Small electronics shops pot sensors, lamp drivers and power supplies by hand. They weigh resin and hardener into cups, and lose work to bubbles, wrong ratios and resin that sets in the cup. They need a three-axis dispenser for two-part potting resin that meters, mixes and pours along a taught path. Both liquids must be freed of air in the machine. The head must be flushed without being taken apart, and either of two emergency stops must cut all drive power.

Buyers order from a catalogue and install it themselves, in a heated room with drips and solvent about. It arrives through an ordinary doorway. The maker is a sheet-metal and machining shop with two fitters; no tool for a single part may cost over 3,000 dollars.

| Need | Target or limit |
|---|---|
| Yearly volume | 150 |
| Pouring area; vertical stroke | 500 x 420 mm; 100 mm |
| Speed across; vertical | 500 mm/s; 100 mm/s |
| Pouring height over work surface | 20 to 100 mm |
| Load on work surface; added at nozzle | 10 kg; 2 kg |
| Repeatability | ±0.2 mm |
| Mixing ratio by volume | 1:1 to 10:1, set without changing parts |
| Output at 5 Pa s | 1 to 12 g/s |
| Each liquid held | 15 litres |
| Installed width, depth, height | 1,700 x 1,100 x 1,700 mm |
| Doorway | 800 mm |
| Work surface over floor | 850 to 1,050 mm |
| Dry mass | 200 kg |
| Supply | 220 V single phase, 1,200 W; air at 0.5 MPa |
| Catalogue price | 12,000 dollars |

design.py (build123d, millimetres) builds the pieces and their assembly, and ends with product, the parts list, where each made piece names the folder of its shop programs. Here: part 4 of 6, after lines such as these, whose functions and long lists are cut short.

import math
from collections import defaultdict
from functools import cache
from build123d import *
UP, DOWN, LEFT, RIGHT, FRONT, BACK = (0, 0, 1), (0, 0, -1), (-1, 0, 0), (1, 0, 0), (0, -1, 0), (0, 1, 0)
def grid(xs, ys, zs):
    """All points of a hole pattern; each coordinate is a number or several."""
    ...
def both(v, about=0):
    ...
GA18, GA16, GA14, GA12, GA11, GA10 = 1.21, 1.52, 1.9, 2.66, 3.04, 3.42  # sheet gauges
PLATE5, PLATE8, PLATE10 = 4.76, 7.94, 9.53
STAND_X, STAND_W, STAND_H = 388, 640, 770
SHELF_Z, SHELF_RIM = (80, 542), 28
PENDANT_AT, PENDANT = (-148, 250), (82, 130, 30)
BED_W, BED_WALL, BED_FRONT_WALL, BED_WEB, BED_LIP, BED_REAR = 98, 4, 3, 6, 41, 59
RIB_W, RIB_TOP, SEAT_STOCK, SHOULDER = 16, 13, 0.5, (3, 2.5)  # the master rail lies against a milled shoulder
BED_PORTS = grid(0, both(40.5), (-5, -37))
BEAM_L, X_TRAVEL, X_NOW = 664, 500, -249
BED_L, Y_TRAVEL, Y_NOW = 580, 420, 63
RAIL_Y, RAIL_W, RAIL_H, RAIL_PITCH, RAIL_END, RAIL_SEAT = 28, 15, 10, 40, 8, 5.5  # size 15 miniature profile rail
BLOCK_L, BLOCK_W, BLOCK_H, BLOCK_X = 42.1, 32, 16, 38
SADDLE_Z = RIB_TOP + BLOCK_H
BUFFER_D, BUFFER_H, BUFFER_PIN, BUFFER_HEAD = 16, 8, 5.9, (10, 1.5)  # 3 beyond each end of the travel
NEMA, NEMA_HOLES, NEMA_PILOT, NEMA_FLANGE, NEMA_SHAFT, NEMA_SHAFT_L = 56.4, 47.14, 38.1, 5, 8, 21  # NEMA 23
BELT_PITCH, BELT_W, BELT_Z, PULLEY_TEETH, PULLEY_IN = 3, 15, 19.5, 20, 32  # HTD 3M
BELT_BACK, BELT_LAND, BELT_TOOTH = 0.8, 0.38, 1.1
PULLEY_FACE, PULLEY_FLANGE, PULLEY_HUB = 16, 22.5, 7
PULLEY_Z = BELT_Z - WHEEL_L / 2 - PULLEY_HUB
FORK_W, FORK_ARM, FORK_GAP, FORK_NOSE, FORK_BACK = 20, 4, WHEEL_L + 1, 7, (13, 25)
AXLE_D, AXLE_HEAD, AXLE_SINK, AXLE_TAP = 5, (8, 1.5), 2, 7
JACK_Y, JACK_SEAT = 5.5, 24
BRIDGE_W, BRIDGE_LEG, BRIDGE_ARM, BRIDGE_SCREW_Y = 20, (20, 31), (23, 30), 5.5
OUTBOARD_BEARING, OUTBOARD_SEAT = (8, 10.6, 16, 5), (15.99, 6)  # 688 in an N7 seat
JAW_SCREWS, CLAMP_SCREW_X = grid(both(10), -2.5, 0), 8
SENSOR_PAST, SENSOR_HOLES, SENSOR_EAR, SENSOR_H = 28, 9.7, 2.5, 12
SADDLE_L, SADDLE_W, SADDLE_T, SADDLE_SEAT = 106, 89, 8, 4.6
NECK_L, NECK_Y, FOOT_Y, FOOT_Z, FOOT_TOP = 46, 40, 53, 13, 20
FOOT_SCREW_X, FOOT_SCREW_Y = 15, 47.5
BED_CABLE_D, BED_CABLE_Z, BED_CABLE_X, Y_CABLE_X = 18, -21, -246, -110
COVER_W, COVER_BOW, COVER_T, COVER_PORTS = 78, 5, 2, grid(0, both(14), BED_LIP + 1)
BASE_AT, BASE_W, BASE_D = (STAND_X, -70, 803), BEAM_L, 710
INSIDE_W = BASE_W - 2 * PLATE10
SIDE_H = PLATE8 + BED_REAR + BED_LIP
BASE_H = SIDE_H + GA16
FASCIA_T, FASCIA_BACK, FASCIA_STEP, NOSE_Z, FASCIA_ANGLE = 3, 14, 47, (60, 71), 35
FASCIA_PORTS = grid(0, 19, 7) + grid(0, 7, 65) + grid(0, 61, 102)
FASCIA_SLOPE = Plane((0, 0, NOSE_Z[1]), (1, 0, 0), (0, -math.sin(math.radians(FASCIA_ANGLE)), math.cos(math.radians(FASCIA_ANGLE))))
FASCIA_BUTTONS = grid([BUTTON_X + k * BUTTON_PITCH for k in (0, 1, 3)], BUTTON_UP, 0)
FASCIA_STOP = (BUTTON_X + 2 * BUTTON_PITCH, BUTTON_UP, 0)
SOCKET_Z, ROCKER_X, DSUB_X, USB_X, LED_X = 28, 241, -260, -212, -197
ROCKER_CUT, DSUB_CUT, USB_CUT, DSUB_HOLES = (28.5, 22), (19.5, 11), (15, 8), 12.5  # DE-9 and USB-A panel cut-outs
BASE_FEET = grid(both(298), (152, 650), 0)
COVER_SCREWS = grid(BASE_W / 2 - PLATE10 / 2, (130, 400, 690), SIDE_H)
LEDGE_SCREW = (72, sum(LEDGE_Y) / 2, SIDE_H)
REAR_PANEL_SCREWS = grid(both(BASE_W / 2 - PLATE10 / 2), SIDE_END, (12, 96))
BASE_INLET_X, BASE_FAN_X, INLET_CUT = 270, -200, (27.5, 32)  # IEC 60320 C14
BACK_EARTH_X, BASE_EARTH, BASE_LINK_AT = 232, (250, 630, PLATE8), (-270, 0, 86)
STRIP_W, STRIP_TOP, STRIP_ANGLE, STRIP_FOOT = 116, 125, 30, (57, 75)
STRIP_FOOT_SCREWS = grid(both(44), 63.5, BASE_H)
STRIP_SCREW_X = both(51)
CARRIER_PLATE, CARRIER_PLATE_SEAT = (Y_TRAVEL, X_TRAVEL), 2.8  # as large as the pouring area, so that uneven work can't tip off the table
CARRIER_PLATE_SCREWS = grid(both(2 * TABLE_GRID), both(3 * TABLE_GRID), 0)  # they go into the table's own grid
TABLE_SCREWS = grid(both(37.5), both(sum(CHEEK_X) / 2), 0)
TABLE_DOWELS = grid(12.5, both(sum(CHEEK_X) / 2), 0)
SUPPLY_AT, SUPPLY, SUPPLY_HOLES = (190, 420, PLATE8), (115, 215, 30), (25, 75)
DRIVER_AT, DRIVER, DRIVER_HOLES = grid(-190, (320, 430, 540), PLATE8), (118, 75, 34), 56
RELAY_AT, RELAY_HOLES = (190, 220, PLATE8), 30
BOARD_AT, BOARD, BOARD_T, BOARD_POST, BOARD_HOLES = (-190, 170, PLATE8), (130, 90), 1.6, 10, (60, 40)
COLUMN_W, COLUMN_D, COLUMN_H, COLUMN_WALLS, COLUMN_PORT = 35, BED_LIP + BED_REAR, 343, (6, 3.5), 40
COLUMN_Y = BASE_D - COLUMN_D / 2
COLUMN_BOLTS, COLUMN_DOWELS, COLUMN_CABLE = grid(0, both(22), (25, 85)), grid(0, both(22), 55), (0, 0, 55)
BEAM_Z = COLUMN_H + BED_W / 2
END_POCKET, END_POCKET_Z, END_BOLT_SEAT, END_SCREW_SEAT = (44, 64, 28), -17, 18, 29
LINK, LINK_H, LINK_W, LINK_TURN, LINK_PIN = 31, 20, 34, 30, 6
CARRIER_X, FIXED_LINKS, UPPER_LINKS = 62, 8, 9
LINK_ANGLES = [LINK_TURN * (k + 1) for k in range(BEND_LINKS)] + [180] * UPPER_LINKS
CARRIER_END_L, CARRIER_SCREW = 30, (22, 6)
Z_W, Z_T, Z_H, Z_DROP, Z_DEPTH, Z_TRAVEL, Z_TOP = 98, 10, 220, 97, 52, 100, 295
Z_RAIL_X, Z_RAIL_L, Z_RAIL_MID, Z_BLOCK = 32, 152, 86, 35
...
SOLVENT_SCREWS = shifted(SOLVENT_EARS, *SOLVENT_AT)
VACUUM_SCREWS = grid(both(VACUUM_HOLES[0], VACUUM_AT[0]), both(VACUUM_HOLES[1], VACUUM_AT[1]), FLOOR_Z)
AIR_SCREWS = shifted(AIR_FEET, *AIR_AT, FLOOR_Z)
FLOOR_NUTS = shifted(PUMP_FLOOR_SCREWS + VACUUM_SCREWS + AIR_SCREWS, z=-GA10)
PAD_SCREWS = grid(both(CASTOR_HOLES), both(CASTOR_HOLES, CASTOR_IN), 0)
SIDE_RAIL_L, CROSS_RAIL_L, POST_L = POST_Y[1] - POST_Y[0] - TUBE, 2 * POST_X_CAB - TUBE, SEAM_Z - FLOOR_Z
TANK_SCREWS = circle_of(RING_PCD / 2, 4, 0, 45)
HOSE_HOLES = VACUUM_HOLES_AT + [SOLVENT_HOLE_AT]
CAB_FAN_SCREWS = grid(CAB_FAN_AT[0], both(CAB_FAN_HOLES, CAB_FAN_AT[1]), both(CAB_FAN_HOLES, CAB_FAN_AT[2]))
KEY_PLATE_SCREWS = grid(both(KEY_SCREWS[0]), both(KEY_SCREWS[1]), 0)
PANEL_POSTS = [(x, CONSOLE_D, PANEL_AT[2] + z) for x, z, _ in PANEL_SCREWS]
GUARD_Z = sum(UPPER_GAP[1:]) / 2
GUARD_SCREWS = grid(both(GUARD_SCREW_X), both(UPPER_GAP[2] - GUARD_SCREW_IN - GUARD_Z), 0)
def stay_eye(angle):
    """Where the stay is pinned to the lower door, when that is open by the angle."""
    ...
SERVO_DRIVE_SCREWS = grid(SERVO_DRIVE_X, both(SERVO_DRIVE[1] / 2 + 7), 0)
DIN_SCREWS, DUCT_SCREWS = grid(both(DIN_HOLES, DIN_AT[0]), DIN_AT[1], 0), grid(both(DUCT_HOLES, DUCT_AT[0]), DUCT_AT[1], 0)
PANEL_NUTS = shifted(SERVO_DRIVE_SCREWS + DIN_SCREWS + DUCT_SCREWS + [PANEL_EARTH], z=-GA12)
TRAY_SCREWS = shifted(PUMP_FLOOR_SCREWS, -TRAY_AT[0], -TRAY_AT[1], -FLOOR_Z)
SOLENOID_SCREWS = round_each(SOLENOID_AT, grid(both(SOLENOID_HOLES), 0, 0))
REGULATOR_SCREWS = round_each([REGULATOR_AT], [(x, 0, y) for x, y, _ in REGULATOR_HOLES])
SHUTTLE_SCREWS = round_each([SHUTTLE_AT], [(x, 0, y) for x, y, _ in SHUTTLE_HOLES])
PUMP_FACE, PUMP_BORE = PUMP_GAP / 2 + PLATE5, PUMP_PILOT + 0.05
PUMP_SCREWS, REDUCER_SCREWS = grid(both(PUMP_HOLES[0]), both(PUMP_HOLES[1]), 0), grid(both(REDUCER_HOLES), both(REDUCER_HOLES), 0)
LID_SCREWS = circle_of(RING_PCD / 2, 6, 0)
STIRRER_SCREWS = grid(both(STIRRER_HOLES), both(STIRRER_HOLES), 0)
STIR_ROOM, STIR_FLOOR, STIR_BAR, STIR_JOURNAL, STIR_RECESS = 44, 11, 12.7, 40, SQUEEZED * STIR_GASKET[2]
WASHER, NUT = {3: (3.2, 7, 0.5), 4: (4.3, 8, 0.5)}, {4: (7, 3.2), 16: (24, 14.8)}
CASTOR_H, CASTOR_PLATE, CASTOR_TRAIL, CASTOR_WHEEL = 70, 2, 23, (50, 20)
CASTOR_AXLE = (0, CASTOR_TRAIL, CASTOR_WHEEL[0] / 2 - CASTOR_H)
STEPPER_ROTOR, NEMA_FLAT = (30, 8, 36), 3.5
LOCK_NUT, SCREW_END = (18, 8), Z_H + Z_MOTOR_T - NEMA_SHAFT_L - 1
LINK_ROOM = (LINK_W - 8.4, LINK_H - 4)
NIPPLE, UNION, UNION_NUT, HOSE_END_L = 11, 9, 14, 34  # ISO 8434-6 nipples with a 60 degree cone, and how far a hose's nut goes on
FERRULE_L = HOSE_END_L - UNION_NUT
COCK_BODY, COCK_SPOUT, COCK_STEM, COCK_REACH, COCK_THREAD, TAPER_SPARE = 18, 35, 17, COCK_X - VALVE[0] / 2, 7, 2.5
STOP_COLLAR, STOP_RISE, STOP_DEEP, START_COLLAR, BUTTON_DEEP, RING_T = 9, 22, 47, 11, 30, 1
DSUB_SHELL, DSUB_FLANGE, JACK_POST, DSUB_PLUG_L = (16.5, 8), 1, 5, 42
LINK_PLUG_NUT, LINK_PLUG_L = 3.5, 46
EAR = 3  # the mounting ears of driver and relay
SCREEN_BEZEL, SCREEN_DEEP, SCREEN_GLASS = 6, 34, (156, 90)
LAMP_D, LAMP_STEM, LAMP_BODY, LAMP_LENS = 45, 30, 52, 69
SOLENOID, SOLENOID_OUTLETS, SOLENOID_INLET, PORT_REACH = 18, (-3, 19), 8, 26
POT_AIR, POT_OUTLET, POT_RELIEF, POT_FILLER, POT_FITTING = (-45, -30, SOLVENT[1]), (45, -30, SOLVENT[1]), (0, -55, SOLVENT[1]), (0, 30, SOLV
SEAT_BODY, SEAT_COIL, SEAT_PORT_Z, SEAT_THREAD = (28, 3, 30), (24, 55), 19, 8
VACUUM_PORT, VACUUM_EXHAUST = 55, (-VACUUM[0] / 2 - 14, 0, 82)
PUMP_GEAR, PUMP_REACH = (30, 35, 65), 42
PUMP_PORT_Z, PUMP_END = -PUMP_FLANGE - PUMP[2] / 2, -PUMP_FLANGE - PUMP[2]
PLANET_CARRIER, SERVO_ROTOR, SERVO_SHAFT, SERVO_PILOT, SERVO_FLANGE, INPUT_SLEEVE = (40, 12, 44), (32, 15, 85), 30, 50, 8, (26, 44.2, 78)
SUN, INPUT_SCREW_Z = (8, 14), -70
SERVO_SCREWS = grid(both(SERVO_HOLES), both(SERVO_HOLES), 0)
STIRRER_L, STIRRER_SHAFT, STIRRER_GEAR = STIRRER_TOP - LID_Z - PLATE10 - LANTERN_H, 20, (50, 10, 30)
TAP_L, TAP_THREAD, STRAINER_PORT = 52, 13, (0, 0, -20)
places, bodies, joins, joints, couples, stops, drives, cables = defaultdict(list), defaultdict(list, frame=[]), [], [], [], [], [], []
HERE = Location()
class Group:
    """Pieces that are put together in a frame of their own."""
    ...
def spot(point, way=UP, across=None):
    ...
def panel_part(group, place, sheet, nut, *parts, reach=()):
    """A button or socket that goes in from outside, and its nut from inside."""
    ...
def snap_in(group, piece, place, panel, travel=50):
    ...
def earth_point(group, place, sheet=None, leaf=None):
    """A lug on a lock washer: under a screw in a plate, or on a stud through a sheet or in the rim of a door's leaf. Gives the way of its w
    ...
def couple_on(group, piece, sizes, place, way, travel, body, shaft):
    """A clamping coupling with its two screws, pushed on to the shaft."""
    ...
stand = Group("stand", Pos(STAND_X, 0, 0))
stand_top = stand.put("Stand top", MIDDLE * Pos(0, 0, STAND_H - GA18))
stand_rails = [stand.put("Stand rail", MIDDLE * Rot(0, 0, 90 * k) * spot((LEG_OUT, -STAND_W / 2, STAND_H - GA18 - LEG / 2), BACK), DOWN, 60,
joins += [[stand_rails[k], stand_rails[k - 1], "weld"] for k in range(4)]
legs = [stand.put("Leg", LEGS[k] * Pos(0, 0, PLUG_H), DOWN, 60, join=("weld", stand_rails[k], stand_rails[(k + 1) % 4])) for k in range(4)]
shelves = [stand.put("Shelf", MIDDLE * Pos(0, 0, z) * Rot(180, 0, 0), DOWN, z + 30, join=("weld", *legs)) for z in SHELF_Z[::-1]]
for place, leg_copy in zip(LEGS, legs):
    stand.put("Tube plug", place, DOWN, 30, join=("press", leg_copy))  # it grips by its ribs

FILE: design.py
def belt_module(axis, frame, bed_piece, length, travel, now, body, cable_x):
    """Bed, rails, motor, idler, belt and saddle of the X or the Y axis."""
    module = Group(f"{axis} module", frame)
    snap_in(module, "Bed grommet", spot((cable_x, BED_W / 2, BED_CABLE_Z), BACK), module.put(bed_piece), 20)
    rail_l, half = rail_length(travel), pulley_x(length)
    holes = rail_holes(rail_l)
    module.put("Home sensor", Pos(sensor_x(travel), 0, BED_WEB), UP, 50)
    module.screw("Button screw M3x8", grid(sensor_x(travel), both(SENSOR_HOLES), BED_WEB + SENSOR_EAR))
    module.each(f"{axis.upper()} rail", at(grid(0, both(RAIL_Y), RIB_TOP)), UP, 60)
    module.screw("Cap screw M3x12", grid(holes[1:-1], both(RAIL_Y), RIB_TOP + RAIL_SEAT))  # the second rail is trued to the first by the saddle
    for x in both(BLOCK_X, now)[::-1]:
        module.each("Rail block", at(grid(x, both(RAIL_Y), RIB_TOP)), LEFT, length / 2 + x + BLOCK_L, body)
    ends = grid((holes[0], holes[-1]), both(RAIL_Y), RIB_TOP + RAIL_H)
    module.each("Buffer", at(ends), UP, 40)
    module.each("Buffer pin", at(shifted(ends, z=RAIL_SEAT - RAIL_H)), UP, 40)
    module.screw("Cap screw M3x25", shifted(ends, z=BUFFER_H + BUFFER_HEAD[1]))

    motor, rotor = module.group("motor", Pos(half, 0, 0)), f"{axis} rotor"
    by = motor.unit(HERE, UP, 0, "Axis motor", ("Axis motor shaft", HERE, rotor))
    pulley = motor.put("Pulley", Pos(0, 0, PULLEY_Z), UP, 40, rotor)
    motor.screw("Set screw M4x4", [(NEMA_FLAT + 4, 0, PULLEY_Z + PULLEY_HUB / 2)], RIGHT, rotor)
    module.add(motor, DOWN, 110)
    module.screw("Cap screw M4x16", shifted(NEMA_SCREWS, half, z=-NEMA_FLANGE), DOWN)

    idler, wheel = module.group("idler", Pos(-half, 0, BED_WEB)), f"{axis} idler"
    idler.put("Idler fork")
    _, rim = idler.unit(Pos(0, 0, FORK_ARM), RIGHT, 30, "Idler bearing inner", ("Idler", HERE, wheel))
    idler.put("Idler axle", Pos(0, 0, AXLE_SINK), DOWN, 35)
    idler.put("Washer M3", Pos(0, 0, FORK_H), UP, 15)
    idler.screw("Button screw M3x6", [(0, 0, FORK_H + WASHER[3][2])])
    module.add(idler, UP, 60)

    # The closed belt lies in the fork before the idler goes in, and is slipped over the pulley
    # The jack screws set it to 125 N a strand, the drive's peak pull, by its note when plucked
    belt, = module.step([module.copy(f"{axis.upper()} belt", Pos(0, 0, BELT_Z - BELT_W / 2))], in_place="wound")
    outboard = module.group("bridge", Pos(half, 0, BED_WEB))
    bridge = outboard.put("Pulley bridge")
    inner, outer = outboard.unit(Pos(0, 0, BRIDGE_ARM[1] - OUTBOARD_SEAT[1]), UP, 15, ("Outboard bearing inner", HERE, rotor), "Outboard bearing outer")
    joins.extend([[outer, bridge, "press"], [inner, by[1], "press"]])
    module.add(outboard, UP, 50)
    module.screw("Cap screw M4x35", shifted(BRIDGE_SCREWS, half, z=BED_WEB + BRIDGE_ARM[1]))

    # The jaws are screwed shut on the belt in plain view, and the saddle then goes over them
    on_saddle = Pos(now, 0, SADDLE_Z)
    jaw = module.put("Toothed jaw", on_saddle, [(0, -BELT_TOOTH - 0.05, 0), (0, 0, 40)], body=body)
    module.put("Plain jaw", on_saddle, [(0, 1, 0), (0, 0, 40)], body=body)
    module.each("Cap screw M3x12", at(shifted(CLAMP_SCREWS, now, JAW_LAND + PLATE5, SADDLE_Z), BACK), BACK, BED_W / 2 + 5, body)
    plate = module.put(f"{axis.upper()} saddle", on_saddle, UP, 50, body)
    module.screw("Cap screw M3x12", shifted(JAW_SCREWS, now, z=SADDLE_Z + SADDLE_SEAT), body=body)
    module.screw("Cap screw M3x8", shifted(SADDLE_SCREWS, now, z=SADDLE_Z + SADDLE_SEAT), body=body)

    module.joint(axis, "slide", body, (now, 0, SADDLE_Z), RIGHT, range=[-travel / 2 - now, travel / 2 - now])
    module.joint(rotor, "hinge", rotor, (half, 0, BELT_Z), UP)
    module.joint(wheel, "hinge", wheel, (-half, 0, BELT_Z), UP)
    # The motor drives the slide: one strand of the belt is gripped between the jaws and runs with them, 60 mm a turn
    couples.append({"follows": rotor, "drive": axis, "ratio": -360 / (PULLEY_TEETH * BELT_PITCH), "between": [pulley, jaw], "belt": belt})
    couples.append({"follows": wheel, "drive": rotor, "between": [rim, pulley], "belt": belt})
    drives.append({"joint": axis, "by": by, "rated": 60, "peak": 125, "speed": 500})
    return module, plate


# The gantry's base, with the Y axis and the controller inside it.
base = Group("base", Pos(*BASE_AT))
base_plate = base.put("Base plate")
base.each("Dowel 4x12", at(shifted(BED_PINS, z=1)), UP, 30, join=("press", base_plate))
gantry_feet = base.each("Gantry foot", at(BASE_FEET), DOWN, 30)
joins += [[foot_copy, stand_top, "rests"] for foot_copy in gantry_feet]
y_module, y_saddle = belt_module("y", base.frame * spot((0, BED_Y, PLATE8 + BED_REAR), UP, BACK), "Y bed", BED_L, Y_TRAVEL, Y_NOW, "table", Y_CABLE_X)
for end_x, end_way in ((-BED_L / 2, LEFT), (BED_L / 2, RIGHT)):
    y_module.put("Bed end", spot((min(end_x, end_x + end_way[0] * PLATE8), 0, 0), RIGHT), end_way, 30)
    y_module.screw("Cap screw M5x20", shifted(BED_PORTS, end_x + end_way[0] * PLATE8), end_way)
y_module.screw("Cap screw M4x25", shifted(JACK_SCREWS, -BED_L / 2 - PLATE8), LEFT)
base.add(y_module, UP, 60)
base.screw("Cap screw M4x14", BED_SCREWS, DOWN)
base.put("Gantry supply", Pos(*SUPPLY_AT), UP, 120)
base.screw("Cap screw M4x12", SUPPLY_SCREWS, DOWN)
base.each("Stepper driver", at(DRIVER_AT), UP, 120)
base.put("Stop relay", Pos(*RELAY_AT), UP, 120)
base.screw("Button screw M4x10", shifted(DRIVER_SCREWS + RELAY_SCREWS, z=EAR))
base_earth = earth_point(base, spot(BASE_EARTH, UP, LEFT))
base.each("Board standoff", at(shifted(BOARD_SCREWS, *BOARD_AT)), UP, 120)
base.put("Motion board", Pos(*BOARD_AT) * Pos(0, 0, BOARD_POST), UP, 120)
base.screw("Button screw M3x6", shifted(shifted(BOARD_SCREWS, *BOARD_AT), z=BOARD_POST + BOARD_T))

front = base.group("front")
fascia_copy = front.put("Fascia")
for button_at in FASCIA_BUTTONS:
    panel_part(front, FASCIA_SLOPE.location * Pos(*button_at), FASCIA_T, "Button nut", "Gantry button")
STOP_SPOT = FASCIA_SLOPE.location * Pos(*FASCIA_STOP)
front.put("Stop ring", STOP_SPOT, tuple(FASCIA_SLOPE.z_dir), 20)


def operator(group, place, sheet, name, head, high):
    """A 22 mm button: its operator from outside, then its nut and its contacts from inside."""
    panel_part(group, place, sheet, f"{name} nut", f"{name} collar", (head, Pos(0, 0, high)))
    group.put(f"{name} contacts", place, tuple(-v for v in Plane(place).z_dir), 30)


operator(front, STOP_SPOT * Pos(0, 0, RING_T), FASCIA_T + RING_T, "Gantry stop", "Gantry stop head", STOP_COLLAR)
rocker_case, _ = front.unit(spot((ROCKER_X, FASCIA_BACK, SOCKET_Z), FRONT), FRONT, 50, "Mains switch", ("Mains rocker", Pos(0, 0, 2.2)))
joins.append([rocker_case, fascia_copy, "snap"])
snap_in(front, "USB socket", spot((USB_X, FASCIA_BACK, SOCKET_Z), FRONT), fascia_copy)
snap_in(front, "Power lamp", spot((LED_X, FASCIA_BACK, SOCKET_Z), FRONT), fascia_copy)
dsub = front.put("Pendant socket", spot((DSUB_X, FASCIA_BACK, SOCKET_Z), FRONT), FRONT, 40)
front.each("Jack post", at(grid(both(DSUB_HOLES, DSUB_X), FASCIA_BACK - DSUB_FLANGE, SOCKET_Z), FRONT), FRONT, 30)

sides = []
for side_sign, side_way, side_name in ((-1, LEFT, "Left side"), (1, RIGHT, "Right side")):
    sides.append(base.put(side_name, Pos(side_sign * INSIDE_W / 2, 0, 0), side_way, 30))
    base.screw("Cap screw M4x16", shifted(SIDE_SCREWS[len(FASCIA_PORTS):], side_sign * (INSIDE_W / 2 + SIDE_SEAT)), side_way)
snap_in(base, "Side grommet", spot((-INSIDE_W / 2, COLUMN_Y, COLUMN_CABLE[2]), RIGHT), sides[0], 20)
base.add(front, FRONT, 120)
for side_sign, side_way in ((-1, LEFT), (1, RIGHT)):
    base.screw("Cap screw M4x16", shifted(FASCIA_PORTS, side_sign * (INSIDE_W / 2 + SIDE_SEAT)), side_way)

rear = base.group("rear", Pos(0, BASE_D, 0))
rear_copy = rear.put("Base back", Pos(0, -GA16, 0))
snap_in(rear, "Mains inlet", spot((BASE_INLET_X, 0, BASE_H / 2), BACK), rear_copy)
back_earth = earth_point(rear, spot((BACK_EARTH_X, -GA16, BASE_H / 2), FRONT, DOWN), GA16)
base_link = spot(BASE_LINK_AT, BACK)
panel_part(rear, base_link, GA16, "Bulkhead nut", "Link socket")
rear.unit(spot((BASE_FAN_X, -GA16, BASE_H / 2), FRONT), FRONT, 40, "Base fan", "Base impeller")
rear.screw("Button screw M4x10", grid(both(BASE_FAN_HOLES, BASE_FAN_X), 0, both(BASE_FAN_HOLES, BASE_H / 2)), BACK)
base.add(rear, BACK, STRIP_END - BASE_D + 50)
base.screw("Button screw M3x8", shifted(REAR_PANEL_SCREWS + BASE_REAR_SCREWS, y=GA16), BACK)
for side_sign, side_way in ((-1, LEFT), (1, RIGHT)):
    base.put("Top cover", Pos(0, 0, SIDE_H) if side_sign > 0 else Pos(0, 0, BASE_H) * Rot(0, 180, 0), side_way, BASE_W / 2)
    base.screw("Button screw M3x6", [(side_sign * x, y, BASE_H) for x, y, _ in COVER_SCREWS + [LEDGE_SCREW]])
base.put("Cover strip", way=[(0, 0, 3), (0, -STRIP_END, 0)])
base.screw("Black screw M4x8", shifted(STRIP_FOOT_SCREWS, z=GA12) + grid(STRIP_SCREW_X, STRIP_SCREW_Y, STRIP_TOP))
y_table = Group("table", y_module.frame * Pos(Y_NOW, 0, SADDLE_Z + CHEEK_TOP), "table")
TABLE_SPOT = base.frame.inverse() * y_table.frame
base.each("Dowel 4x16", [TABLE_SPOT * Pos(x, y, -9) for x, y, _ in TABLE_DOWELS], UP, 30, "table", ("press", y_saddle))
base.put("Table", TABLE_SPOT, UP, 30, "table")
base.each("Cap screw M5x12", [TABLE_SPOT * Pos(x, y, 4) for x, y, _ in TABLE_SCREWS], UP, 30, "table")
carrier_plate = base.put("Carrier plate", TABLE_SPOT * Pos(0, 0, PLATE10), UP, 30, "table")
base.each("Cap screw M5x12", [TABLE_SPOT * Pos(x, y, PLATE10 + CARRIER_PLATE_SEAT) for x, y, _ in CARRIER_PLATE_SCREWS], UP, 30, "table")
for side_sign, side_way, side_copy in zip((-1, 1), (LEFT, RIGHT), sides):
    base.each("Dowel 4x16", at(shifted(COLUMN_DOWELS, side_sign * INSIDE_W / 2, COLUMN_Y), side_way), side_way, 30, join=("press", side_copy))
    base.put("Column", Pos(side_sign * BASE_W / 2, COLUMN_Y, 0) * Rot(0, 0, 90 - 90 * side_sign), side_way, 30)
    base.screw("Cap screw M6x16", shifted(COLUMN_BOLTS, side_sign * (BASE_W / 2 + COLUMN_WALLS[0]), COLUMN_Y), side_way)

# The beam, with the X axis inside it.
beam_group, x_saddle = belt_module("x", base.frame * spot((0, BASE_D - BED_REAR, BEAM_Z), FRONT), "Beam", BEAM_L, X_TRAVEL, X_NOW, "carriage", BED_CABLE_X)
beam_group.put("Beam cover", way=RIGHT, travel=BEAM_L + 10)
for side_sign, side_way, side_name in ((-1, LEFT, "Left end block"), (1, RIGHT, "Right end block")):
    beam_group.put(side_name, Pos(side_sign * BEAM_L / 2, 0, 0), side_way, 30)
    beam_group.screw("Cap screw M5x40", shifted(BED_PORTS, side_sign * (BEAM_L / 2 + END_SCREW_SEAT)), side_way)
    beam_group.screw("Cap screw M3x40", shifted(COVER_PORTS, side_sign * (BEAM_L / 2 + COLUMN_W)), side_way)
beam_group.screw("Cap screw M4x40", shifted(JACK_SCREWS, -BEAM_L / 2 - JACK_SEAT), LEFT)
beam_group.put("Beam back", Pos(0, 0, -BED_REAR - GA18), DOWN, 20)
beam_group.screw("Button screw M4x8", shifted(rear_screws(BEAM_L), z=-GA18), DOWN)
beam_group.each("Dowel 4x16", at(grid(X_NOW, both(FOOT_SCREW_Y), SADDLE_Z + FOOT_Z)), UP, 30, "carriage", ("press", x_saddle))
gantry = Group("gantry", base.frame)
gantry.add(base)
gantry.add(beam_group, UP, 30)  # the beam is squared to the table's run with a dial gauge before its screws are tightened
gantry.screw("Cap screw M6x30", grid(both((BEAM_L + COLUMN_W) / 2), both(COLUMN_PORT, COLUMN_Y), COLUMN_H + END_BOLT_SEAT))

# The Z unit goes on to the X saddle.
z_unit = Group("z unit", beam_group.frame * spot((X_NOW, -Z_DROP, Z_BACK_Y), BACK), "carriage")
z_unit.steps = gantry.steps
z_back = z_unit.group("back")
z_plate = z_back.put("Z plate")
z_back.each("Dowel 4x12", at(shifted(Z_RAIL_PINS, y=12 - RAIL_PIN_OUT), FRONT), FRONT, 20, join=("press", z_plate))
z_back.each("Dowel 4x12", at(shifted(Z_MOTOR_PLATE_PINS, z=-DOWEL_DEEP)), UP, 20, join=("press", z_plate))
z_back.each("Z rail", at(grid(both(Z_RAIL_X), 0, Z_RAIL_MID), FRONT, UP), FRONT, 30)
z_back.screw("Cap screw M3x12", shifted(Z_RAIL_SCREWS, y=-RAIL_SEAT), FRONT)
z_unit.add(z_back, FRONT, 30)
z_unit.screw("Cap screw M4x12", shifted(Z_SADDLE_SCREWS, y=Z_T - Z_SEAT), FRONT)
z_unit.each("Rail block", at(grid(both(Z_RAIL_X), 0, Z_BLOCK), FRONT, UP), DOWN, 70, "head")

spindle, ON_SCREW = z_unit.group("spindle"), Pos(0, SCREW_Y, 0)
ball_screw, ball_nut = spindle.unit(ON_SCREW, UP, 0, ("Ball screw", HERE, "z screw"), ("Ball nut", Pos(0, 0, NUT_Z), "head"))
z_slide = spindle.put("Z slide", way=DOWN, travel=60, body="head")
spindle.screw("Cap screw M4x16", shifted(Z_NUT_SCREWS, z=NUT_FLANGE_T), UP, "head")
spindle.put("Dowel 3x24", Pos(Z_RAIL_X, Z_STOP_Y, Z_BLOCK + SLIDE_H / 2 + Z_FLAG_OUT - 24), UP, 30, "head", ("press", z_slide))
spindle.each("Dowel 3x12", at(shifted(SLIDE_PINS, y=6), FRONT), FRONT, 20, "head", ("press", z_slide))
z_top = spindle.group("housing")
z_housing = z_top.put("Z housing", Pos(0, 0, Z_HOUSING[0]))
z_top.each("Dowel 4x12", at(shifted(Z_HOUSING_PINS, y=-DOWEL_DEEP), BACK), BACK, 20, join=("press", z_housing))
for bearing_z in (SCREW_SHOULDER, SCREW_SHOULDER + FIXED_BEARING[3]):
    z_top.unit(ON_SCREW * Pos(0, 0, bearing_z), UP, 30, ("Thrust bearing inner", HERE, "z screw"), "Thrust bearing outer")
z_top.put("Bearing retainer", ON_SCREW * Pos(0, 0, Z_HOUSING[1]), UP, 20)
z_top.screw("Cap screw M3x8", shifted(RETAINER_SCREWS, z=Z_HOUSING[1] + GA11))
z_top.put("Home sensor", spot((Z_RAIL_X, Z_STOP_Y, Z_HOUSING[0]), DOWN, BACK), DOWN, 20)
z_top.screw("Button screw M3x8", shifted(Z_SENSOR_SCREWS, z=Z_HOUSING[0] - SENSOR_EAR), DOWN)
z_top.put("Stop post", spot((-Z_RAIL_X, SCREW_Y, Z_HOUSING[0]), DOWN), DOWN, 20)
z_top.put("Upper buffer", spot((-Z_RAIL_X, Z_STOP_Y, Z_HOUSING[0]), DOWN), DOWN, 20)
spindle.add(z_top, UP, 70)
spindle.put("Lock nut", ON_SCREW * Pos(0, 0, Z_HOUSING[1]), UP, 40, "z screw")
z_low = spindle.group("foot")
z_foot = z_low.put("Z foot")
z_low.each("Dowel 4x12", at(shifted(Z_FOOT_PINS, y=-DOWEL_DEEP), BACK), BACK, 20, join=("press", z_foot))
tail_rings = z_low.unit(ON_SCREW * Pos(0, 0, Z_FOOT_T - TAIL_BEARING[3]), UP, 20, ("Tail bearing inner", HERE, "z screw"), "Tail bearing outer")
joins += [[tail_rings[0], ball_screw, "press"], [tail_rings[1], z_foot, "press"]]
z_low.put("Lower buffer", Pos(-Z_RAIL_X, Z_STOP_Y, Z_FOOT_T), UP, 20)
spindle.add(z_low, DOWN, 30)
z_coupling = couple_on(spindle, "Z coupling", Z_COUPLING, ON_SCREW * Pos(0, 0, SCREW_END), UP, 30, "z screw", ball_screw)
z_unit.add(spindle, FRONT, 70)
z_unit.screw("Cap screw M4x16", shifted(Z_FOOT_SCREWS + Z_HOUSING_SCREWS, y=Z_SEAT), BACK)
z_unit.screw("Cap screw M3x8", shifted(Z_BLOCK_SCREWS, y=-SADDLE_SEAT), FRONT, "head")
z_motor_plate = z_unit.put("Z motor plate", Pos(0, 0, Z_H), UP, 30)
snap_in(z_unit, "Lead grommet", Pos(*Z_LEAD_HOLE, Z_H + Z_MOTOR_T), z_motor_plate, 20)
z_unit.screw("Cap screw M5x16", shifted(Z_MOTOR_PLATE_SCREWS, z=Z_MOTOR_T))
z_motor = z_unit.unit(ON_SCREW * Pos(0, 0, Z_H + Z_MOTOR_T) * Rot(0, 180, 0), UP, 40, "Z motor", ("Z motor shaft", HERE, "z screw"))
joins.append([z_coupling, z_motor[1], "clamp"])
z_unit.screw("Cap screw M4x12", shifted(NEMA_SCREWS, y=SCREW_Y, z=Z_H + Z_MOTOR_T + NEMA_FLANGE))
z_unit.put("Z cover", way=FRONT, travel=80)
z_unit.screw("Button screw M3x6", shifted(Z_COVER_FRONT, y=-GA18), FRONT)
for side_sign, side_way in ((-1, LEFT), (1, RIGHT)):
    z_unit.screw("Button screw M3x6", [(side_sign * (Z_COVER_SIDE[0] + GA18), *Z_COVER_SIDE[1:])], side_way)
z_bracket = z_unit.group("bracket")
bracket_copy = z_bracket.put("Carrier bracket")
z_bracket.each("Clinch nut M4", at(shifted(CARRIER_END_SCREWS, z=-GA12), DOWN), DOWN, 20, join=("press", bracket_copy))
z_unit.add(z_bracket, BACK, 30)
z_unit.screw("Button screw M4x10", shifted(Z_BRACKET_SCREWS, y=GA12), BACK)
z_unit.joint("z", "slide", "head", (0, SCREW_Y, Z_BLOCK), UP, range=[0, Z_TRAVEL])
z_unit.joint("z screw", "hinge", "z screw", (0, SCREW_Y, Z_HOUSING[0]), UP)
couples.append({"follows": "z screw", "drive": "z", "ratio": -360 / SCREW_LEAD, "between": [ball_screw, ball_nut], "unit": True})
drives.append({"joint": "z", "by": z_motor, "rated": 200, "peak": 700, "speed": 100, "brake": True})

# The cable carrier lies on the beam, and its upper run ends on the Z unit.
carrier = Group("carrier", beam_group.frame * spot((0, (BED_W + LINK_H) / 2, BED_CABLE_Z), BACK))
carrier.steps = gantry.steps
carrier.put("Carrier run", Pos(CARRIER_FIXED_X, 0, 0), UP, 40)
carrier.screw("Button screw M4x6", grid(CARRIER_FIXED_X - CARRIER_SCREW[0], both(CARRIER_SCREW[1]), -LINK_ROOM[1] / 2))
LINK_BENDS = [b - a for a, b in zip([0] + LINK_ANGLES, LINK_ANGLES)]
pin, link_body, in_links = Vector(CARRIER_X, 0, 0), "frame", []

for number, (angle, bend) in enumerate(zip(LINK_ANGLES, LINK_BENDS), 1):  # the links snap together, and roll on the beam as X runs
    link_spot = Pos(pin) * Rot(0, -angle, 0)
    carrier.step([carrier.copy("Carrier link", link_spot, f"link {number}")], in_place="opened")
    carrier.joint(f"link {number}", "hinge", f"link {number}", pin, FRONT, link_body, limp=True, range=[-bend, LINK_TURN + 5 - bend])
    pin, link_body = (link_spot * Pos(LINK, 0, 0)).position, f"link {number}"
    in_links.append((link_body, (link_spot * Pos(LINK / 2, 0, 0)).position))
carrier.step([carrier.copy("Carrier end", Pos(pin) * Rot(0, 180, 0), "carriage")], in_place="opened")
z_unit.screw("Button screw M4x8", shifted(CARRIER_END_SCREWS, z=(LINK_H - LINK_ROOM[1]) / 2))
loops = [{"between": [link_body, "carriage"], "at": carrier.point(pin), "axis": carrier.way(FRONT)}]

# The mixing valve is built on the bench and screwed to its plate.
head = z_unit.group("head", Pos(0, -SLIDE_FRONT, 0), "head")
head.steps = gantry.steps
valve_plate = head.put("Valve plate", way=FRONT, travel=30)
head.each("Dowel 4x16", at(shifted(VALVE_DOWELS, z=VALVE_Z), FRONT), FRONT, 25, join=("press", valve_plate))
head.screw("Cap screw M4x12", shifted(SLIDE_SCREWS, y=SLIDE_FRONT - VALVE_PLATE_SEAT), FRONT)
valve_group = head.group("valve", Pos(0, VALVE_Y, VALVE_Z))
valve_block = valve_group.put("Valve block")
valve_group.each("Upper rod seal", at(shifted(RODS, z=SEAL_BORE_L)), DOWN, 60, join=("press", valve_block))
valve_group.each("Lantern", at(shifted(RODS, z=LANTERN_Z)), DOWN, 60)
valve_group.each("Rod seal", at(shifted(RODS, z=SEAL_Z)), DOWN, 20, join=("press", valve_block))
valve_group.each("Backing ring", at(shifted(RODS, z=-GASKET_SET)), DOWN, 20)
elbows = {}
for side_sign, part in ((1, "a"), (-1, "b")):
    actuator, rod_body = valve_group.group(f"cylinder {part}", Pos(side_sign * ROD_X, 0, VALVE[2])), f"rod {part}"
    cylinder = actuator.unit(HERE, UP, 0, "Valve cylinder", ("Valve piston", HERE, rod_body))
    actuator.put("Valve rod", Pos(0, 0, -VALVE[2]), DOWN, 20, rod_body)
    for port_z, lean in zip(CYLINDER_PORTS, (-40 * side_sign, -12)):
        elbows[part, port_z] = actuator.group("elbow", spot((0, -CYLINDER / 2, port_z), FRONT) * Rot(0, 0, lean))
        actuator.put("Air elbow", actuator.frame.inverse() * elbows[part, port_z].frame, FRONT, 20)
    valve_group.add(actuator, UP, VALVE[2] + 10)
    actuator.joint(f"valve {part}", "slide", rod_body, (0, 0, 0), DOWN, range=[0, VALVE_STROKE])
    drives.append({"joint": f"valve {part}", "by": cylinder, "rated": 130, "peak": 158, "speed": 100})
valve_group.screw("Cap screw M4x60", shifted(CYLINDER_SCREWS, z=CYLINDER_H))
valve_group.put("Outlet gasket", Pos(0, 0, -GASKET_T), DOWN, 20)
valve_group.put("Outlet", Pos(0, 0, -GASKET_SET), DOWN, 20)
valve_group.screw("Cap screw M4x16", shifted(OUTLET_SCREWS, z=-GASKET_SET - OUTLET_SEAT), DOWN)
valve_group.put("Flush valve", spot((-VALVE[0] / 2, *FLUSH_AT[1:]), LEFT), LEFT, 15)
for side_sign, side_way, side_name in ((-1, LEFT, "Left"), (1, RIGHT, "Right")):
    lever_spot = spot((0, -COCK_STEM, 0), FRONT, side_way)
    valve_group.unit(Pos(side_sign * COCK_X, 0, PORT_Z), side_way, 30, f"{side_name} cock", (f"{side_name} cock lever", lever_spot), (f"{side_name} cock cap", lever_spot * Pos(0, 0, 7)))
for side_sign, end_name in ((1, "Resin hose end"), (-1, "Hardener hose end")):
    valve_group.put(end_name, Pos(side_sign * COCK_X, 0, PORT_Z + COCK_TOP - UNION), UP, 20)
NOSE_END, MIXER_TOP = -GASKET_SET - OUTLET_L, -GASKET_SET - BELL_MOUTH
mixer, _ = valve_group.unit(Pos(0, 0, MIXER_TOP), DOWN, 15, "Mixing tube", ("Mixing element", Pos(0, 0, MIXER_TIP - MIXER_L)))
valve_group.put("Mixer nut", Pos(0, 0, -GASKET_SET - SLEEVE_TOP), DOWN, MIXER_L + 20)
head.add(valve_group, FRONT, 50)
head.screw("Cap screw M4x40", shifted(VALVE_SCREWS, y=-VALVE_PLATE_T - VALVE_SEAT, z=VALVE_Z), FRONT)
POST_AT = (POST_X, -VALVE_PLATE_T / 2, VALVE_PLATE_TOP)
head.put("Hose clip", Pos(*POST_AT) * Pos(0, 0, POST_H), UP, 30)
head.screw("Button screw M4x10", shifted([POST_AT], z=POST_H + CLIP_T))
BUNDLE_Z = VALVE_PLATE_TOP + POST_H + CLIP_T + BUNDLE_D / 2
CONDUIT_END = Vector(-12, VALVE_Y, BUNDLE_Z - 6)
head.put("Hose reducer", spot(CONDUIT_END - (FERRULE_L, 0, 0), RIGHT), LEFT, 60)

# The cabinet is welded and coated first.
cabinet = Group("cabinet", Pos(CABINET_X, 0, 0))
floor_copy = cabinet.put("Floor", Pos(0, 0, CAB_Z))
cabinet.each("Clinch nut M6", at(FLOOR_NUTS, DOWN), DOWN, 20, join=("press", floor_copy))
PADS = [Pos(x, y, CAB_Z - PLATE8) * Rot(0, 0, 0 if y < CAB_D / 2 else 180) for x, y, _ in CAB_FEET]
cabinet.each("Foot pad", PADS, DOWN, 20, join=("weld", floor_copy))
posts = cabinet.each("Post", [spot(p, UP, (p[0], 0, 0)) for p in grid(both(POST_X_CAB), POST_Y, FLOOR_Z)], UP, 20, join=("weld", floor_copy))
RAIL_Z = SEAM_Z - TUBE / 2
side_rails = [cabinet.put("Side rail", spot((x, POST_Y[0] + TUBE / 2, RAIL_Z), BACK, (x, 0, 0)), UP, 40, join=("weld", *posts[2 * k:2 * k + 2])) for k, x in enumerate(both(POST_X_CAB))]
cross_rails = [cabinet.put("Cross rail", spot((-CROSS_RAIL_L / 2, y, RAIL_Z), RIGHT), UP, 40, join=("weld", *ends))
               for y, ends in ((POST_Y[0], posts[::2]), (MID_RAIL_Y, side_rails), (POST_Y[1], posts[1::2]))]


def door_frame(group, shell, gap):
    """Sill and head of an opening, and the tabs for its magnets."""
    sills = group.each("Sill", at(grid(0, 0, (gap[1] - GA10, gap[2]))), BACK, 40, join=("weld", shell))
    group.each("Magnet tab", at([(x, SILL_BACK + GA10, z) for x, _, z in MAGNET_AT if z == gap[1]], FRONT), BACK, 20, join=("weld", sills[0]))
    return sills


lower = cabinet.group("lower shell")
lower_shell = lower.put("Lower shell")
lower.each("Clinch nut M4", at(shifted(REAR_NUTS, y=-GA16), FRONT), FRONT, 20, join=("press", lower_shell))
lower_sill, _ = door_frame(lower, lower_shell, LOWER_GAP)
cabinet.add(lower, UP, SEAM_Z)
cabinet.put("Stay bracket", Pos(*STAY_PIN_AT), [(0, 60, 0), (0, 0, SEAM_Z)], join=("weld", lower_sill))
joins += [[lower_shell, other, "weld"] for other in [floor_copy] + posts]
deck_group = cabinet.group("deck", Pos(0, 0, SEAM_Z))
deck_copy = deck_group.put("Deck", join=("weld", lower_shell, *side_rails, *cross_rails))
deck_group.each("Clinch nut M4", at(round_each(TANKS, TANK_SCREWS), DOWN), DOWN, 20, join=("press", deck_copy))
deck_group.each("Clinch nut M6", at(SOLVENT_SCREWS, DOWN), DOWN, 20, join=("press", deck_copy))
cabinet.add(deck_group, UP, 20)
upper = cabinet.group("console")
console_shell = upper.put("Console shell")
for sill_copy, sill_z, across in zip(door_frame(upper, console_shell, UPPER_GAP), UPPER_GAP[1:], (RIGHT, LEFT)):
    upper.each("Guard tab", at(grid(both(GUARD_SCREW_X), SILL_BACK + GA10, sill_z), FRONT, across), BACK, 20, join=("weld", sill_copy))
cabinet.add(upper, UP, 20)
joins.append([console_shell, deck_copy, "weld"])
desk, KEY_SPOT, OUT, IN = cabinet.group("desk"), SLOPE.location * Pos(*KEYS_AT), tuple(SLOPE.z_dir), tuple(-SLOPE.z_dir)
console_top = desk.put("Console top")
desk.each("Clinch nut M4", [KEY_SPOT * spot((x, y, -GA16), DOWN) for x, y, _ in KEY_PLATE_SCREWS], IN, 20, join=("press", console_top))
desk.each("Clinch nut M4", at(shifted(GUIDE_SCREWS + CLIP_SCREWS, y=-GA16), FRONT), FRONT, 20, join=("press", console_top))
desk.each("Plate standoff", at(PANEL_POSTS, FRONT), BACK, 20, join=("press", console_top))
cabinet.add(desk, [(0, 0, 20), (0, 0, 450)])
joins += [[console_top, console_shell, "weld"], [console_top, deck_copy, "weld"]]

for pad_spot, (foot_x, foot_y, _) in zip(PADS, CAB_FEET):
    castor_spot = pad_spot * Pos(0, CASTOR_IN, 0) * Rot(0, 0, 180)
    cabinet.unit(castor_spot, DOWN, 20, "Castor fork", ("Castor wheel", spot(CASTOR_AXLE, RIGHT)))
    cabinet.screw("Cap screw M6x8", [(pad_spot * Pos(x, y, -CASTOR_PLATE)).position for x, y, _ in PAD_SCREWS], DOWN)
    leveller = cabinet.group(f"foot {foot_x} {foot_y}", Pos(foot_x, foot_y, 0))
    leveller.unit(HERE, UP, 0, "Levelling foot", "Foot sole")
    leveller.put("Nut M16", Pos(0, 0, CAB_Z - PLATE8 - NUT[16][1]), UP, 70)
    cabinet.add(leveller, DOWN, 60)

# The pumps stand in the drip tray. Each gives 6 cc a turn, 15 cc a second at most; their speeds set the mixing ratio.
# At 15 g a second of 5 Pa s resin the hose, the valve and the mixer take about 24 bar at 10 to 1; thicker resin is run slower, and a switch stops both pumps before a relief valve opens.
tray = cabinet.group("tray", Pos(*TRAY_AT, FLOOR_Z))
tray_copy = tray.put("Drip tray")
tray.each("Tray end", at(grid(both((TRAY[0] - GA16) / 2), 0, 0), RIGHT), UP, 30, join=("weld", tray_copy))
tray.each("Tray bush", at(shifted(TRAY_SCREWS, z=GA16)), UP, 30, join=("weld", tray_copy))
cabinet.add(tray, [(0, 0, 5), (0, CAB_D / 2 + 20, 0)])
pump_axes = {}
for part, bracket_at in zip("ab", PUMP_BRACKETS):
    metering, turning, fast = cabinet.group(f"pump {part}", Pos(*bracket_at)), f"pump {part}", f"servo {part}"
    metering.put("Pump bracket")
    gearing = metering.group("drive", spot((0, -PUMP_FACE, PUMP_AXIS), BACK, LEFT))
    _, sleeve, output = gearing.unit(HERE, UP, 0, "Reducer", ("Reducer input", HERE, fast), ("Reducer output", HERE, turning))
    servo_copies = gearing.unit(Pos(0, 0, -REDUCER_L), DOWN, 40, "Servo", ("Servo shaft", HERE, fast))
    gearing.screw("Cap screw M5x16", shifted(SERVO_SCREWS, z=-REDUCER_L - SERVO_FLANGE), DOWN)
    gearing.put("Set screw M4x4", spot((PUMP_SHAFT / 2 + 4, 0, INPUT_SCREW_Z), RIGHT), RIGHT, 30, fast)
    metering.add(gearing, FRONT, 50)
    metering.screw("Cap screw M5x12", [(x, -PUMP_GAP / 2, PUMP_AXIS + z) for x, z, _ in REDUCER_SCREWS], BACK)
    jaw_coupling = couple_on(metering, "Jaw coupling", JAW_COUPLING, spot((0, 0, PUMP_AXIS), FRONT), BACK, 90, turning, output)
    pump_spot = spot((0, PUMP_FACE, PUMP_AXIS), FRONT, RIGHT if part == "a" else LEFT)  # both inlets look to the middle
    pump_axes[part] = metering.group("pump", pump_spot)
    _, pump_shaft = metering.unit(pump_spot, BACK, 50, "Gear pump", ("Pump shaft", HERE, turning))
    metering.each("Cap screw M5x16", at([(x, PUMP_FACE + PUMP_FLANGE, PUMP_AXIS + z) for x, z, _ in PUMP_SCREWS], BACK), BACK, PUMP[2] + 20)
    metering.put("Pressure switch", pump_spot * spot((0, 0, PUMP_END), DOWN), BACK, 20)
    for end_name, end_way in (("Suction hose end", LEFT), ("Resin hose end", RIGHT)):  # both delivery hoses have the resin's size
        end_spot = pump_spot * spot((end_way[0] * (PUMP_REACH - UNION), 0, PUMP_PORT_Z), end_way)
        metering.put(end_name, end_spot, tuple(Plane(end_spot).z_dir), 20)
    joins.append([jaw_coupling, pump_shaft, "clamp"])
    cabinet.add(metering, [(0, 0, 5), (0, CAB_D, 0)])
    metering.joint(turning, "hinge", turning, (0, 0, PUMP_AXIS), BACK)
    metering.joint(fast, "hinge", fast, (0, -PUMP_FACE - REDUCER_L, PUMP_AXIS), BACK)
    couples.append({"follows": fast, "drive": turning, "ratio": 10, "between": [sleeve, output], "unit": True})
    drives.append({"joint": turning, "by": servo_copies, "rated": 12, "peak": 36, "speed": 900})
cabinet.screw("Cap screw M6x35", shifted(PUMP_FLOOR_SCREWS, z=GA16 + TRAY_BUSH[1] + PLATE5))
cabinet.put("Vacuum pump", Pos(*VACUUM_AT, FLOOR_Z), [(0, 0, 60), (0, -CAB_D / 2, 0)])
cabinet.each("Cap screw M6x12", at(shifted(VACUUM_SCREWS, z=EAR)), UP, VACUUM[2] + 20)
cabinet.each("Vacuum trap", at(grid(both(VACUUM_PORT, VACUUM_AT[0]), VACUUM_AT[1], FLOOR_Z + VACUUM[2])), UP, 20)
air = cabinet.group("air", Pos(*AIR_AT, FLOOR_Z))
air_copy = air.put("Air bracket")
air.each("Clinch nut M4", at(shifted(REGULATOR_SCREWS, y=GA10), BACK), BACK, 20, join=("press", air_copy))
solenoids = air.each("Solenoid valve", at(SOLENOID_AT, FRONT), FRONT, 20)  # below for purge air, above for dispensing
air.screw("Cap screw M3x22", shifted(SOLENOID_SCREWS, y=-SOLENOID), FRONT)
PLUG_AT = Vector(SOLENOID_AT[0]) + (SOLENOID_OUTLETS[0], -SOLENOID / 2, PORT_REACH)
air.put("Port plug", Pos(PLUG_AT), [(0, 0, 11), (0, -100, 0)], join=("press", solenoids[0]))  # the fitting's collet grips it
air.put("Shuttle valve", spot(SHUTTLE_AT, FRONT), FRONT, 80)
air.screw("Button screw M3x6", shifted(SHUTTLE_SCREWS, y=-EAR), FRONT)
air.put("Regulator", spot(REGULATOR_AT, FRONT), FRONT, 20)
air.screw("Button screw M4x10", shifted(REGULATOR_SCREWS, y=-EAR), FRONT)
cabinet.add(air, [(0, 0, 60), (0, -150, 0)])
cabinet.each("Cap screw M6x12", at(shifted(AIR_SCREWS, z=GA10)), UP, 60)
switched_inlet = snap_in(cabinet, "Switched inlet", spot(CAB_INLET_AT, RIGHT), lower_shell)
cabinet.put("Inlet boot", spot(CAB_INLET_AT, RIGHT), [(-30, 0, 0), (0, -CAB_D, 0)], join=("press", switched_inlet))
shell_earth = earth_point(cabinet, spot(CAB_EARTH, LEFT, UP) * Pos(0, 0, GA16), GA16)
for bulkhead_at, bulkhead_name in zip(BULKHEADS, ("Pedal socket", "Air inlet")):
    panel_part(cabinet, spot(bulkhead_at, RIGHT), GA16, "Bulkhead nut", bulkhead_name)
panel_part(cabinet, spot(EXHAUST_AT, LEFT), GA16, "Bulkhead nut", "Exhaust port")
cabinet_link = spot(CAB_LINK_AT, BACK)
panel_part(cabinet, cabinet_link, GA16, "Bulkhead nut", "Link socket", reach=((-80, 0, 40), (0, -CONSOLE_D, 0)))
for grommet_name, grommet_at in [("Wire grommet", WIRE_HOLE), ("Bundle grommet", BUNDLE_HOLE)] + [("Hose grommet", p) for p in HOSE_HOLES]:
    snap_in(cabinet, grommet_name, Pos(*grommet_at[:2], DECK_Z), deck_copy, 20)
snap_in(cabinet, "Wall grommet", spot((WALL_HOLE[0], CONSOLE_D, WALL_HOLE[1]), BACK), console_top, 20)
cabinet.each("Hose clip", [spot(p, BACK, along) for p, along in zip(CLIP_SCREWS, (RIGHT, UP))], BACK, 20)
snap_in(cabinet, "Guide bush", Pos(*GUIDE_AT), cabinet.put("Conduit guide", Pos(*GUIDE_AT), BACK, 20), 20)
cabinet.screw("Button screw M4x8", shifted(CLIP_SCREWS, y=CLIP_T) + shifted(GUIDE_SCREWS, y=GA12), BACK)

# The tanks hang in the deck: resin A, with its stirrer, and hardener B.
lids, strainers = {}, {}
for part, tank_at, lid_name in zip("ab", TANKS, ("Resin lid", "Hardener lid")):
    tank = cabinet.group(f"tank {part}", Pos(*tank_at))
    tank_shell = tank.put("Tank shell", Pos(0, 0, TANK_Z[0]))
    tank.put("Tank collar", Pos(0, 0, DECK_Z), DOWN, 60, join=("weld", tank_shell))
    tank.put("Tank flange", Pos(0, 0, TANK_Z[1] - PLATE5), UP, 20, join=("weld", tank_shell))
    tank_bottom = tank.put("Tank bottom", Pos(0, 0, TANK_Z[0] - DISH_H), DOWN, 20, join=("weld", tank_shell))
    tank.put("Outlet boss", Pos(0, 0, TANK_Z[0] - DISH_H), DOWN, 20, join=("weld", tank_bottom))
    tank.put("Tank valve", Pos(0, 0, TANK_Z[0] - DISH_H - BOSS_L), DOWN, 30)
    strainer_spot = spot((0, 0, TANK_Z[0] - DISH_H - BOSS_L - TAP_L), UP, RIGHT if part == "a" else LEFT)
    strainers[part] = tank.group("strainer", strainer_spot * Pos(*STRAINER_PORT))
    tank.put("Strainer", strainer_spot, DOWN, 70)
    end_spot = strainer_spot * Pos(*STRAINER_PORT) * spot((UNION - PUMP_REACH, 0, 0), LEFT)
    tank.put("Suction hose end", end_spot, tuple(Plane(end_spot).z_dir), 20)
    cabinet.add(tank, UP, 300)
    for screw_at in TANK_SCREWS:
        cabinet.put("Button screw M4x10", Pos(*tank_at) * Pos(*screw_at) * Pos(0, 0, DECK_Z + PLATE5), [(0, 0, 25), Vector(screw_at) / 5, (0, 0, 500)])
    cabinet.put("Lid gasket", Pos(*tank_at[:2], TANK_Z[1]), UP, 20)
    lids[part] = lid_group = tank.group("lid", Pos(0, 0, LID_Z))
    lid_copy = lid_group.put(lid_name, Pos(0, 0, -PLATE5))
    lid_group.put("Filler neck", Pos(*FILLER_AT), UP, 20, join=("weld", lid_copy))
    if part == "a":
        lid_group.put("Stirrer pad", Pos(*STIRRER_AT), UP, 20, join=("weld", lid_copy))
    lid_group.put("Filler cap", Pos(*FILLER_AT) * Pos(0, 0, FILLER_H), UP, 25)
    for fitting, fitting_at, lift in (("Level probe", PROBE_AT, 360), ("Hose tail" if part == "a" else "Elbow tail", SUCTION_AT[part], 20), ("Vacuum gauge", GAUGE_AT, 20), ("Vent valve", VENT_AT, 20)):
        lid_group.put(fitting, Pos(*fitting_at), UP, lift)
    lid_group.put("Drier", Pos(*VENT_AT) * spot((0, SEAT_BODY[0] / 2, SEAT_PORT_Z), BACK), [(0, 10, 0), (0, 0, 60)])
    if part == "a":
        mixing, MOTOR_Z = lid_group.group("mixing", Pos(*STIRRER_AT)), PLATE10 + LANTERN_H
        mixing.steps = lid_group.steps
        stirring = mixing.group("stirrer", Pos(0, 0, PLATE10))
        stirrer_housing = stirring.put("Stirrer housing")
        stirring.put("Shaft seal", Pos(0, 0, STIR_RECESS), DOWN, 20, join=("press", stirrer_housing))  # its lip faces the air, against the vacuum
        mixing.put("Stirrer gasket", Pos(0, 0, PLATE10), UP, 20)
        mixing.add(stirring, UP, 20)
        gearmotor = mixing.group("gearmotor", Pos(0, 0, MOTOR_Z) * Rot(180, 0, 0))
        stirrer_motor = gearmotor.unit(HERE, UP, 0, "Stirrer motor", ("Stirrer motor shaft", HERE, "stirrer"))
        stirrer_coupling = couple_on(gearmotor, "Stirrer coupling", STIR_COUPLING, Pos(0, 0, STIRRER_SHAFT) * Rot(0, 0, 180), UP, 30, "stirrer", stirrer_motor[1])
        mixing.add(gearmotor, UP, 50)
        mixing.screw("Cap screw M6x65", shifted(STIRRER_SCREWS, z=MOTOR_Z + STIRRER_FLANGE))
        blade = mixing.group("blade", Pos(0, 0, MOTOR_Z - STIRRER_SHAFT - 1), "stirrer")
        stirrer_shaft = blade.put("Stirrer shaft")
        blade.put("Paddle", spot((0, -STIR_BAR / 2, PADDLE[1] / 2 - STIR_SHAFT_L + 2), FRONT), FRONT, 20, join=("weld", stirrer_shaft))
        mixing.add(blade, DOWN, 50)
        joins.append([stirrer_shaft, stirrer_coupling, "clamp"])
        mixing.put("Window plug", spot((0, STIRRER / 2, PLATE10 + STIR_WINDOW[1]), BACK), [(0, 14, 0), (0, 0, 150)], join=("press", stirrer_housing))
        mixing.joint("stirrer", "hinge", "stirrer", (0, 0, MOTOR_Z), UP)
        drives.append({"joint": "stirrer", "by": stirrer_motor, "rated": 3, "peak": 4, "speed": 360})
    cabinet.add(lid_group, UP, STIR_SHAFT_L + 20)
    cabinet.screw("Cap screw M5x12", shifted(LID_SCREWS, *tank_at[:2], LID_Z))

# The solvent pot stands in the open on the deck, and stays under pressure; a valve on its outlet lets the solvent go.
pot = cabinet.group("pot", Pos(*SOLVENT_AT, DECK_Z))
pot.put("Solvent pot")

pot.put("Solvent valve", Pos(*POT_OUTLET), UP, 20)
cabinet.add(pot, [(0, 0, 5), (0, 200, 0)])
cabinet.screw("Cap screw M6x12", shifted(SOLVENT_SCREWS, z=DECK_Z + EAR))

# The console's parts, the wired electrical plate and the doors.
SCREEN_SPOT = SLOPE.location * Pos(*SCREEN_AT)
cabinet.unit(SCREEN_SPOT, OUT, 50, "Touchscreen", ("Screen glass", Pos(0, 8, SCREEN_BEZEL - 2)))
cabinet.each("Screen clamp", [SCREEN_SPOT * Rot(0, 0, turn) * Pos(x, SCREEN_CUT[1] / 2 - 0.5, -GA16) for turn in (0, 180) for x in both(60)], [Vector(IN) * 40, (0, 0, -130), (0, -CONSOLE_D, 0)])
panel_part(cabinet, Pos(*LAMP_AT), GA16, "Lamp nut", "Lamp stem", ("Lamp body", Pos(0, 0, LAMP_STEM)), ("Lamp lens", Pos(0, 0, LAMP_STEM + LAMP_BODY)),
           reach=((-80, 0, -200), (0, -CONSOLE_D, 0)))
electrics = cabinet.group("electrics", spot((PANEL_AT[0], PANEL_AT[1] - PANEL_POST - GA12, PANEL_AT[2]), FRONT))
panel_copy = electrics.put("Electrical plate")
electrics.each("Clinch nut M4", at(PANEL_NUTS, DOWN), DOWN, 20, join=("press", panel_copy))
electrics.each("Servo drive", at(grid(SERVO_DRIVE_X, 0, 0)), UP, 20)
electrics.screw("Button screw M4x8", shifted(SERVO_DRIVE_SCREWS, z=EAR))
din_rail = electrics.put("DIN rail", Pos(*DIN_AT), UP, 20)
electrics.screw("Button screw M4x6", shifted(DIN_SCREWS, z=1))
electrics.put("Wire duct", Pos(*DUCT_AT), UP, 20)
electrics.screw("Button screw M4x8", shifted(DUCT_SCREWS, z=2))
panel_earth = earth_point(electrics, spot(PANEL_EARTH, UP, LEFT))
for unit_name, (unit_x, *_) in DIN_UNITS.items():
    electrics.put(unit_name, Pos(unit_x, DIN_AT[1], 0), UP, 20, join=("snap", din_rail))
cabinet.add(electrics, [(0, -40, 0), (0, 0, -10), (0, -CONSOLE_D, 0)])
cabinet.screw("Button screw M4x10", shifted(PANEL_POSTS, y=-PANEL_POST - GA12), FRONT)
cabinet.unit(spot(shifted([CAB_FAN_AT], -GA16)[0], LEFT), [(-70, 0, 0), (0, -CONSOLE_D, 0)], 0, "Cabinet fan", "Cabinet impeller")
cabinet.screw("Button screw M4x10", CAB_FAN_SCREWS, RIGHT)
door_earths = {}
magnets = cabinet.each("Door magnet", at(shifted(MAGNET_AT, z=MAGNET_UP), FRONT), FRONT, 40)
cabinet.each("Button screw M4x8", at(shifted(MAGNET_AT, y=GA10, z=MAGNET_UP), BACK), [(0, 20, 0), (0, 0, 40), (0, -100, 0)])
guard = cabinet.group("guard", spot((0, SILL_BACK, GUARD_Z), FRONT))
guard.steps = cabinet.steps
guard.put("Guard", way=UP, travel=40)
guard.screw("Button screw M4x8", shifted(GUARD_SCREWS, z=GA18))
STAY_WAY = (Vector(STAY_PIN_AT) - stay_eye(0)).normalized()
for door_name, leaf_name, side_sign, gap, pivot_x, (door_w, _), magnet_copy, shell_copy in (
        ("left door", "Upper door", -1, UPPER_GAP, UPPER_PIVOT, UPPER_DOOR, magnets[0], console_shell),
        ("right door", "Upper door", 1, UPPER_GAP, UPPER_PIVOT, UPPER_DOOR, magnets[1], console_shell),
        ("lower door", "Lower door", 1, LOWER_GAP, LOWER_PIVOT, LOWER_DOOR, magnets[2], lower_shell)):
    hinge_at = [(side_sign * pivot_x, DOOR_PIVOT, z) for z in gap[1:]]
    cabinet.each("Door spacer", [spot(*end) for end in zip(hinge_at, (UP, DOWN))], FRONT, 20)
    leaf_group = cabinet.group(door_name, spot((side_sign * (pivot_x + DOOR_PIVOT - door_w / 2), 0, sum(gap[1:]) / 2), BACK, (side_sign, 0, 0)), door_name)
    leaf_copy = leaf_group.put(leaf_name)
    door_earths[door_name] = earth_point(leaf_group, spot((door_w / 2 - DOOR_SHEET, 0, DOOR_PIVOT), LEFT, (0, side_sign, 0)), DOOR_SHEET, leaf_copy)
    snap_in(leaf_group, "Door pull", spot((PULL_IN - door_w / 2, 0, 0), DOWN), leaf_copy, 30)
    if gap is LOWER_GAP:
        staying = cabinet.group("stay", Pos(stay_eye(0)), door_name)
        staying.steps = leaf_group.steps
        staying.put("Stay tab", way=BACK, travel=30, join=("weld", leaf_copy))
        stay_copy = staying.put("Door stay", spot((0, 0, 0), UP, STAY_WAY), BACK, 30, "stay")
        staying.put("Door spacer", Pos(0, 0, GA11), BACK, 30)
        staying.put("Pivot screw", way=[(0, 0, 15), (0, 30, 0)])
    cabinet.add(leaf_group, FRONT, 80)
    for pivot_at, pivot_way in zip(hinge_at, (UP, DOWN)):  # the pivots are screwed in from inside, with the door held shut
        way_out = ((0, 100, 0), (KEYS_AT[0] - pivot_at[0], 0, 0), (0, 0, 400)) if gap is UPPER_GAP else ((0, 22, 0), (-2 * pivot_x, 0, 0), (0, CAB_D, 0))
        cabinet.put("Pivot screw", spot(pivot_at, pivot_way), [Vector(pivot_way) * 60, *way_out])
    wide_open, open_stop = round(DOOR_OPEN, 1), [leaf_copy, shell_copy]
    if gap is LOWER_GAP:
        stay_out = [(0, 0, 66), (-STAY_PIN_AT[0], 0, 0), (0, CAB_D, 0)]
        cabinet.put("Door spacer", Pos(*STAY_PIN_AT) * Pos(0, 0, GA11), stay_out)
        wide_open, open_stop = STAY_OPEN, [stay_copy, cabinet.put("Pivot screw", Pos(*STAY_PIN_AT), stay_out)]
    cabinet.joint(door_name, "hinge", door_name, hinge_at[0], (0, 0, side_sign), range=[0, wide_open], holds_by=[magnet_copy, leaf_copy])
    stops += [{"joint": door_name, "at": 0, "between": [leaf_copy, magnet_copy]}, {"joint": door_name, "at": wide_open, "between": open_stop}]
staying.joint("stay", "hinge", "stay", (0, 0, 0), UP)
loops.append({"between": ["stay", "frame"], "type": "slot", "at": cabinet.point(STAY_PIN_AT), "axis": cabinet.way(UP), "along": cabinet.way(STAY_WAY)})
keys = cabinet.group("keys", KEY_SPOT * Pos(0, 0, GA16))
keys.put("Key plate", Pos(0, 0, -GA16))
operator(keys, Pos(-KEY_PITCH / 2, 0, 0), GA16, "Start button", "Start button key", START_COLLAR)
operator(keys, Pos(KEY_PITCH / 2, 0, 0), GA16, "Cabinet stop", "Cabinet stop head", STOP_COLLAR)
cabinet.add(keys, OUT, 60)
cabinet.each("Button screw M4x8", [KEY_SPOT * Pos(x, y, GA16) for x, y, _ in KEY_PLATE_SCREWS], OUT, 20)
cabinet.put("Rear panel", Pos(0, CAB_D, 0), BACK, 20)
cabinet.screw("Button screw M4x8", shifted(REAR_NUTS, y=GA18), BACK)

machine = Group("machine")
machine.add(stand)
machine.add(gantry, UP, 50)
machine.add(cabinet, FRONT, 100)
PENDANT_SPOT = stand.frame * Pos(*PENDANT_AT, SHELF_Z[1])
pendant_copy = machine.put("Pendant", PENDANT_SPOT, [(0, 0, 5), (0, -STAND_W / 2 - 20, 0)], join=("rests", shelves[0]))
link_ends = []
for plug_spot in (cabinet.frame * cabinet_link, rear.frame * base_link):
    machine.put("Link plug", plug_spot, [(0, 10, 0), (0, 0, 450)])
    link_ends.append(Group("plug", plug_spot).marks((0, 0, LINK_PLUG_L), (0, 0, LINK_PLUG_L + 15)))
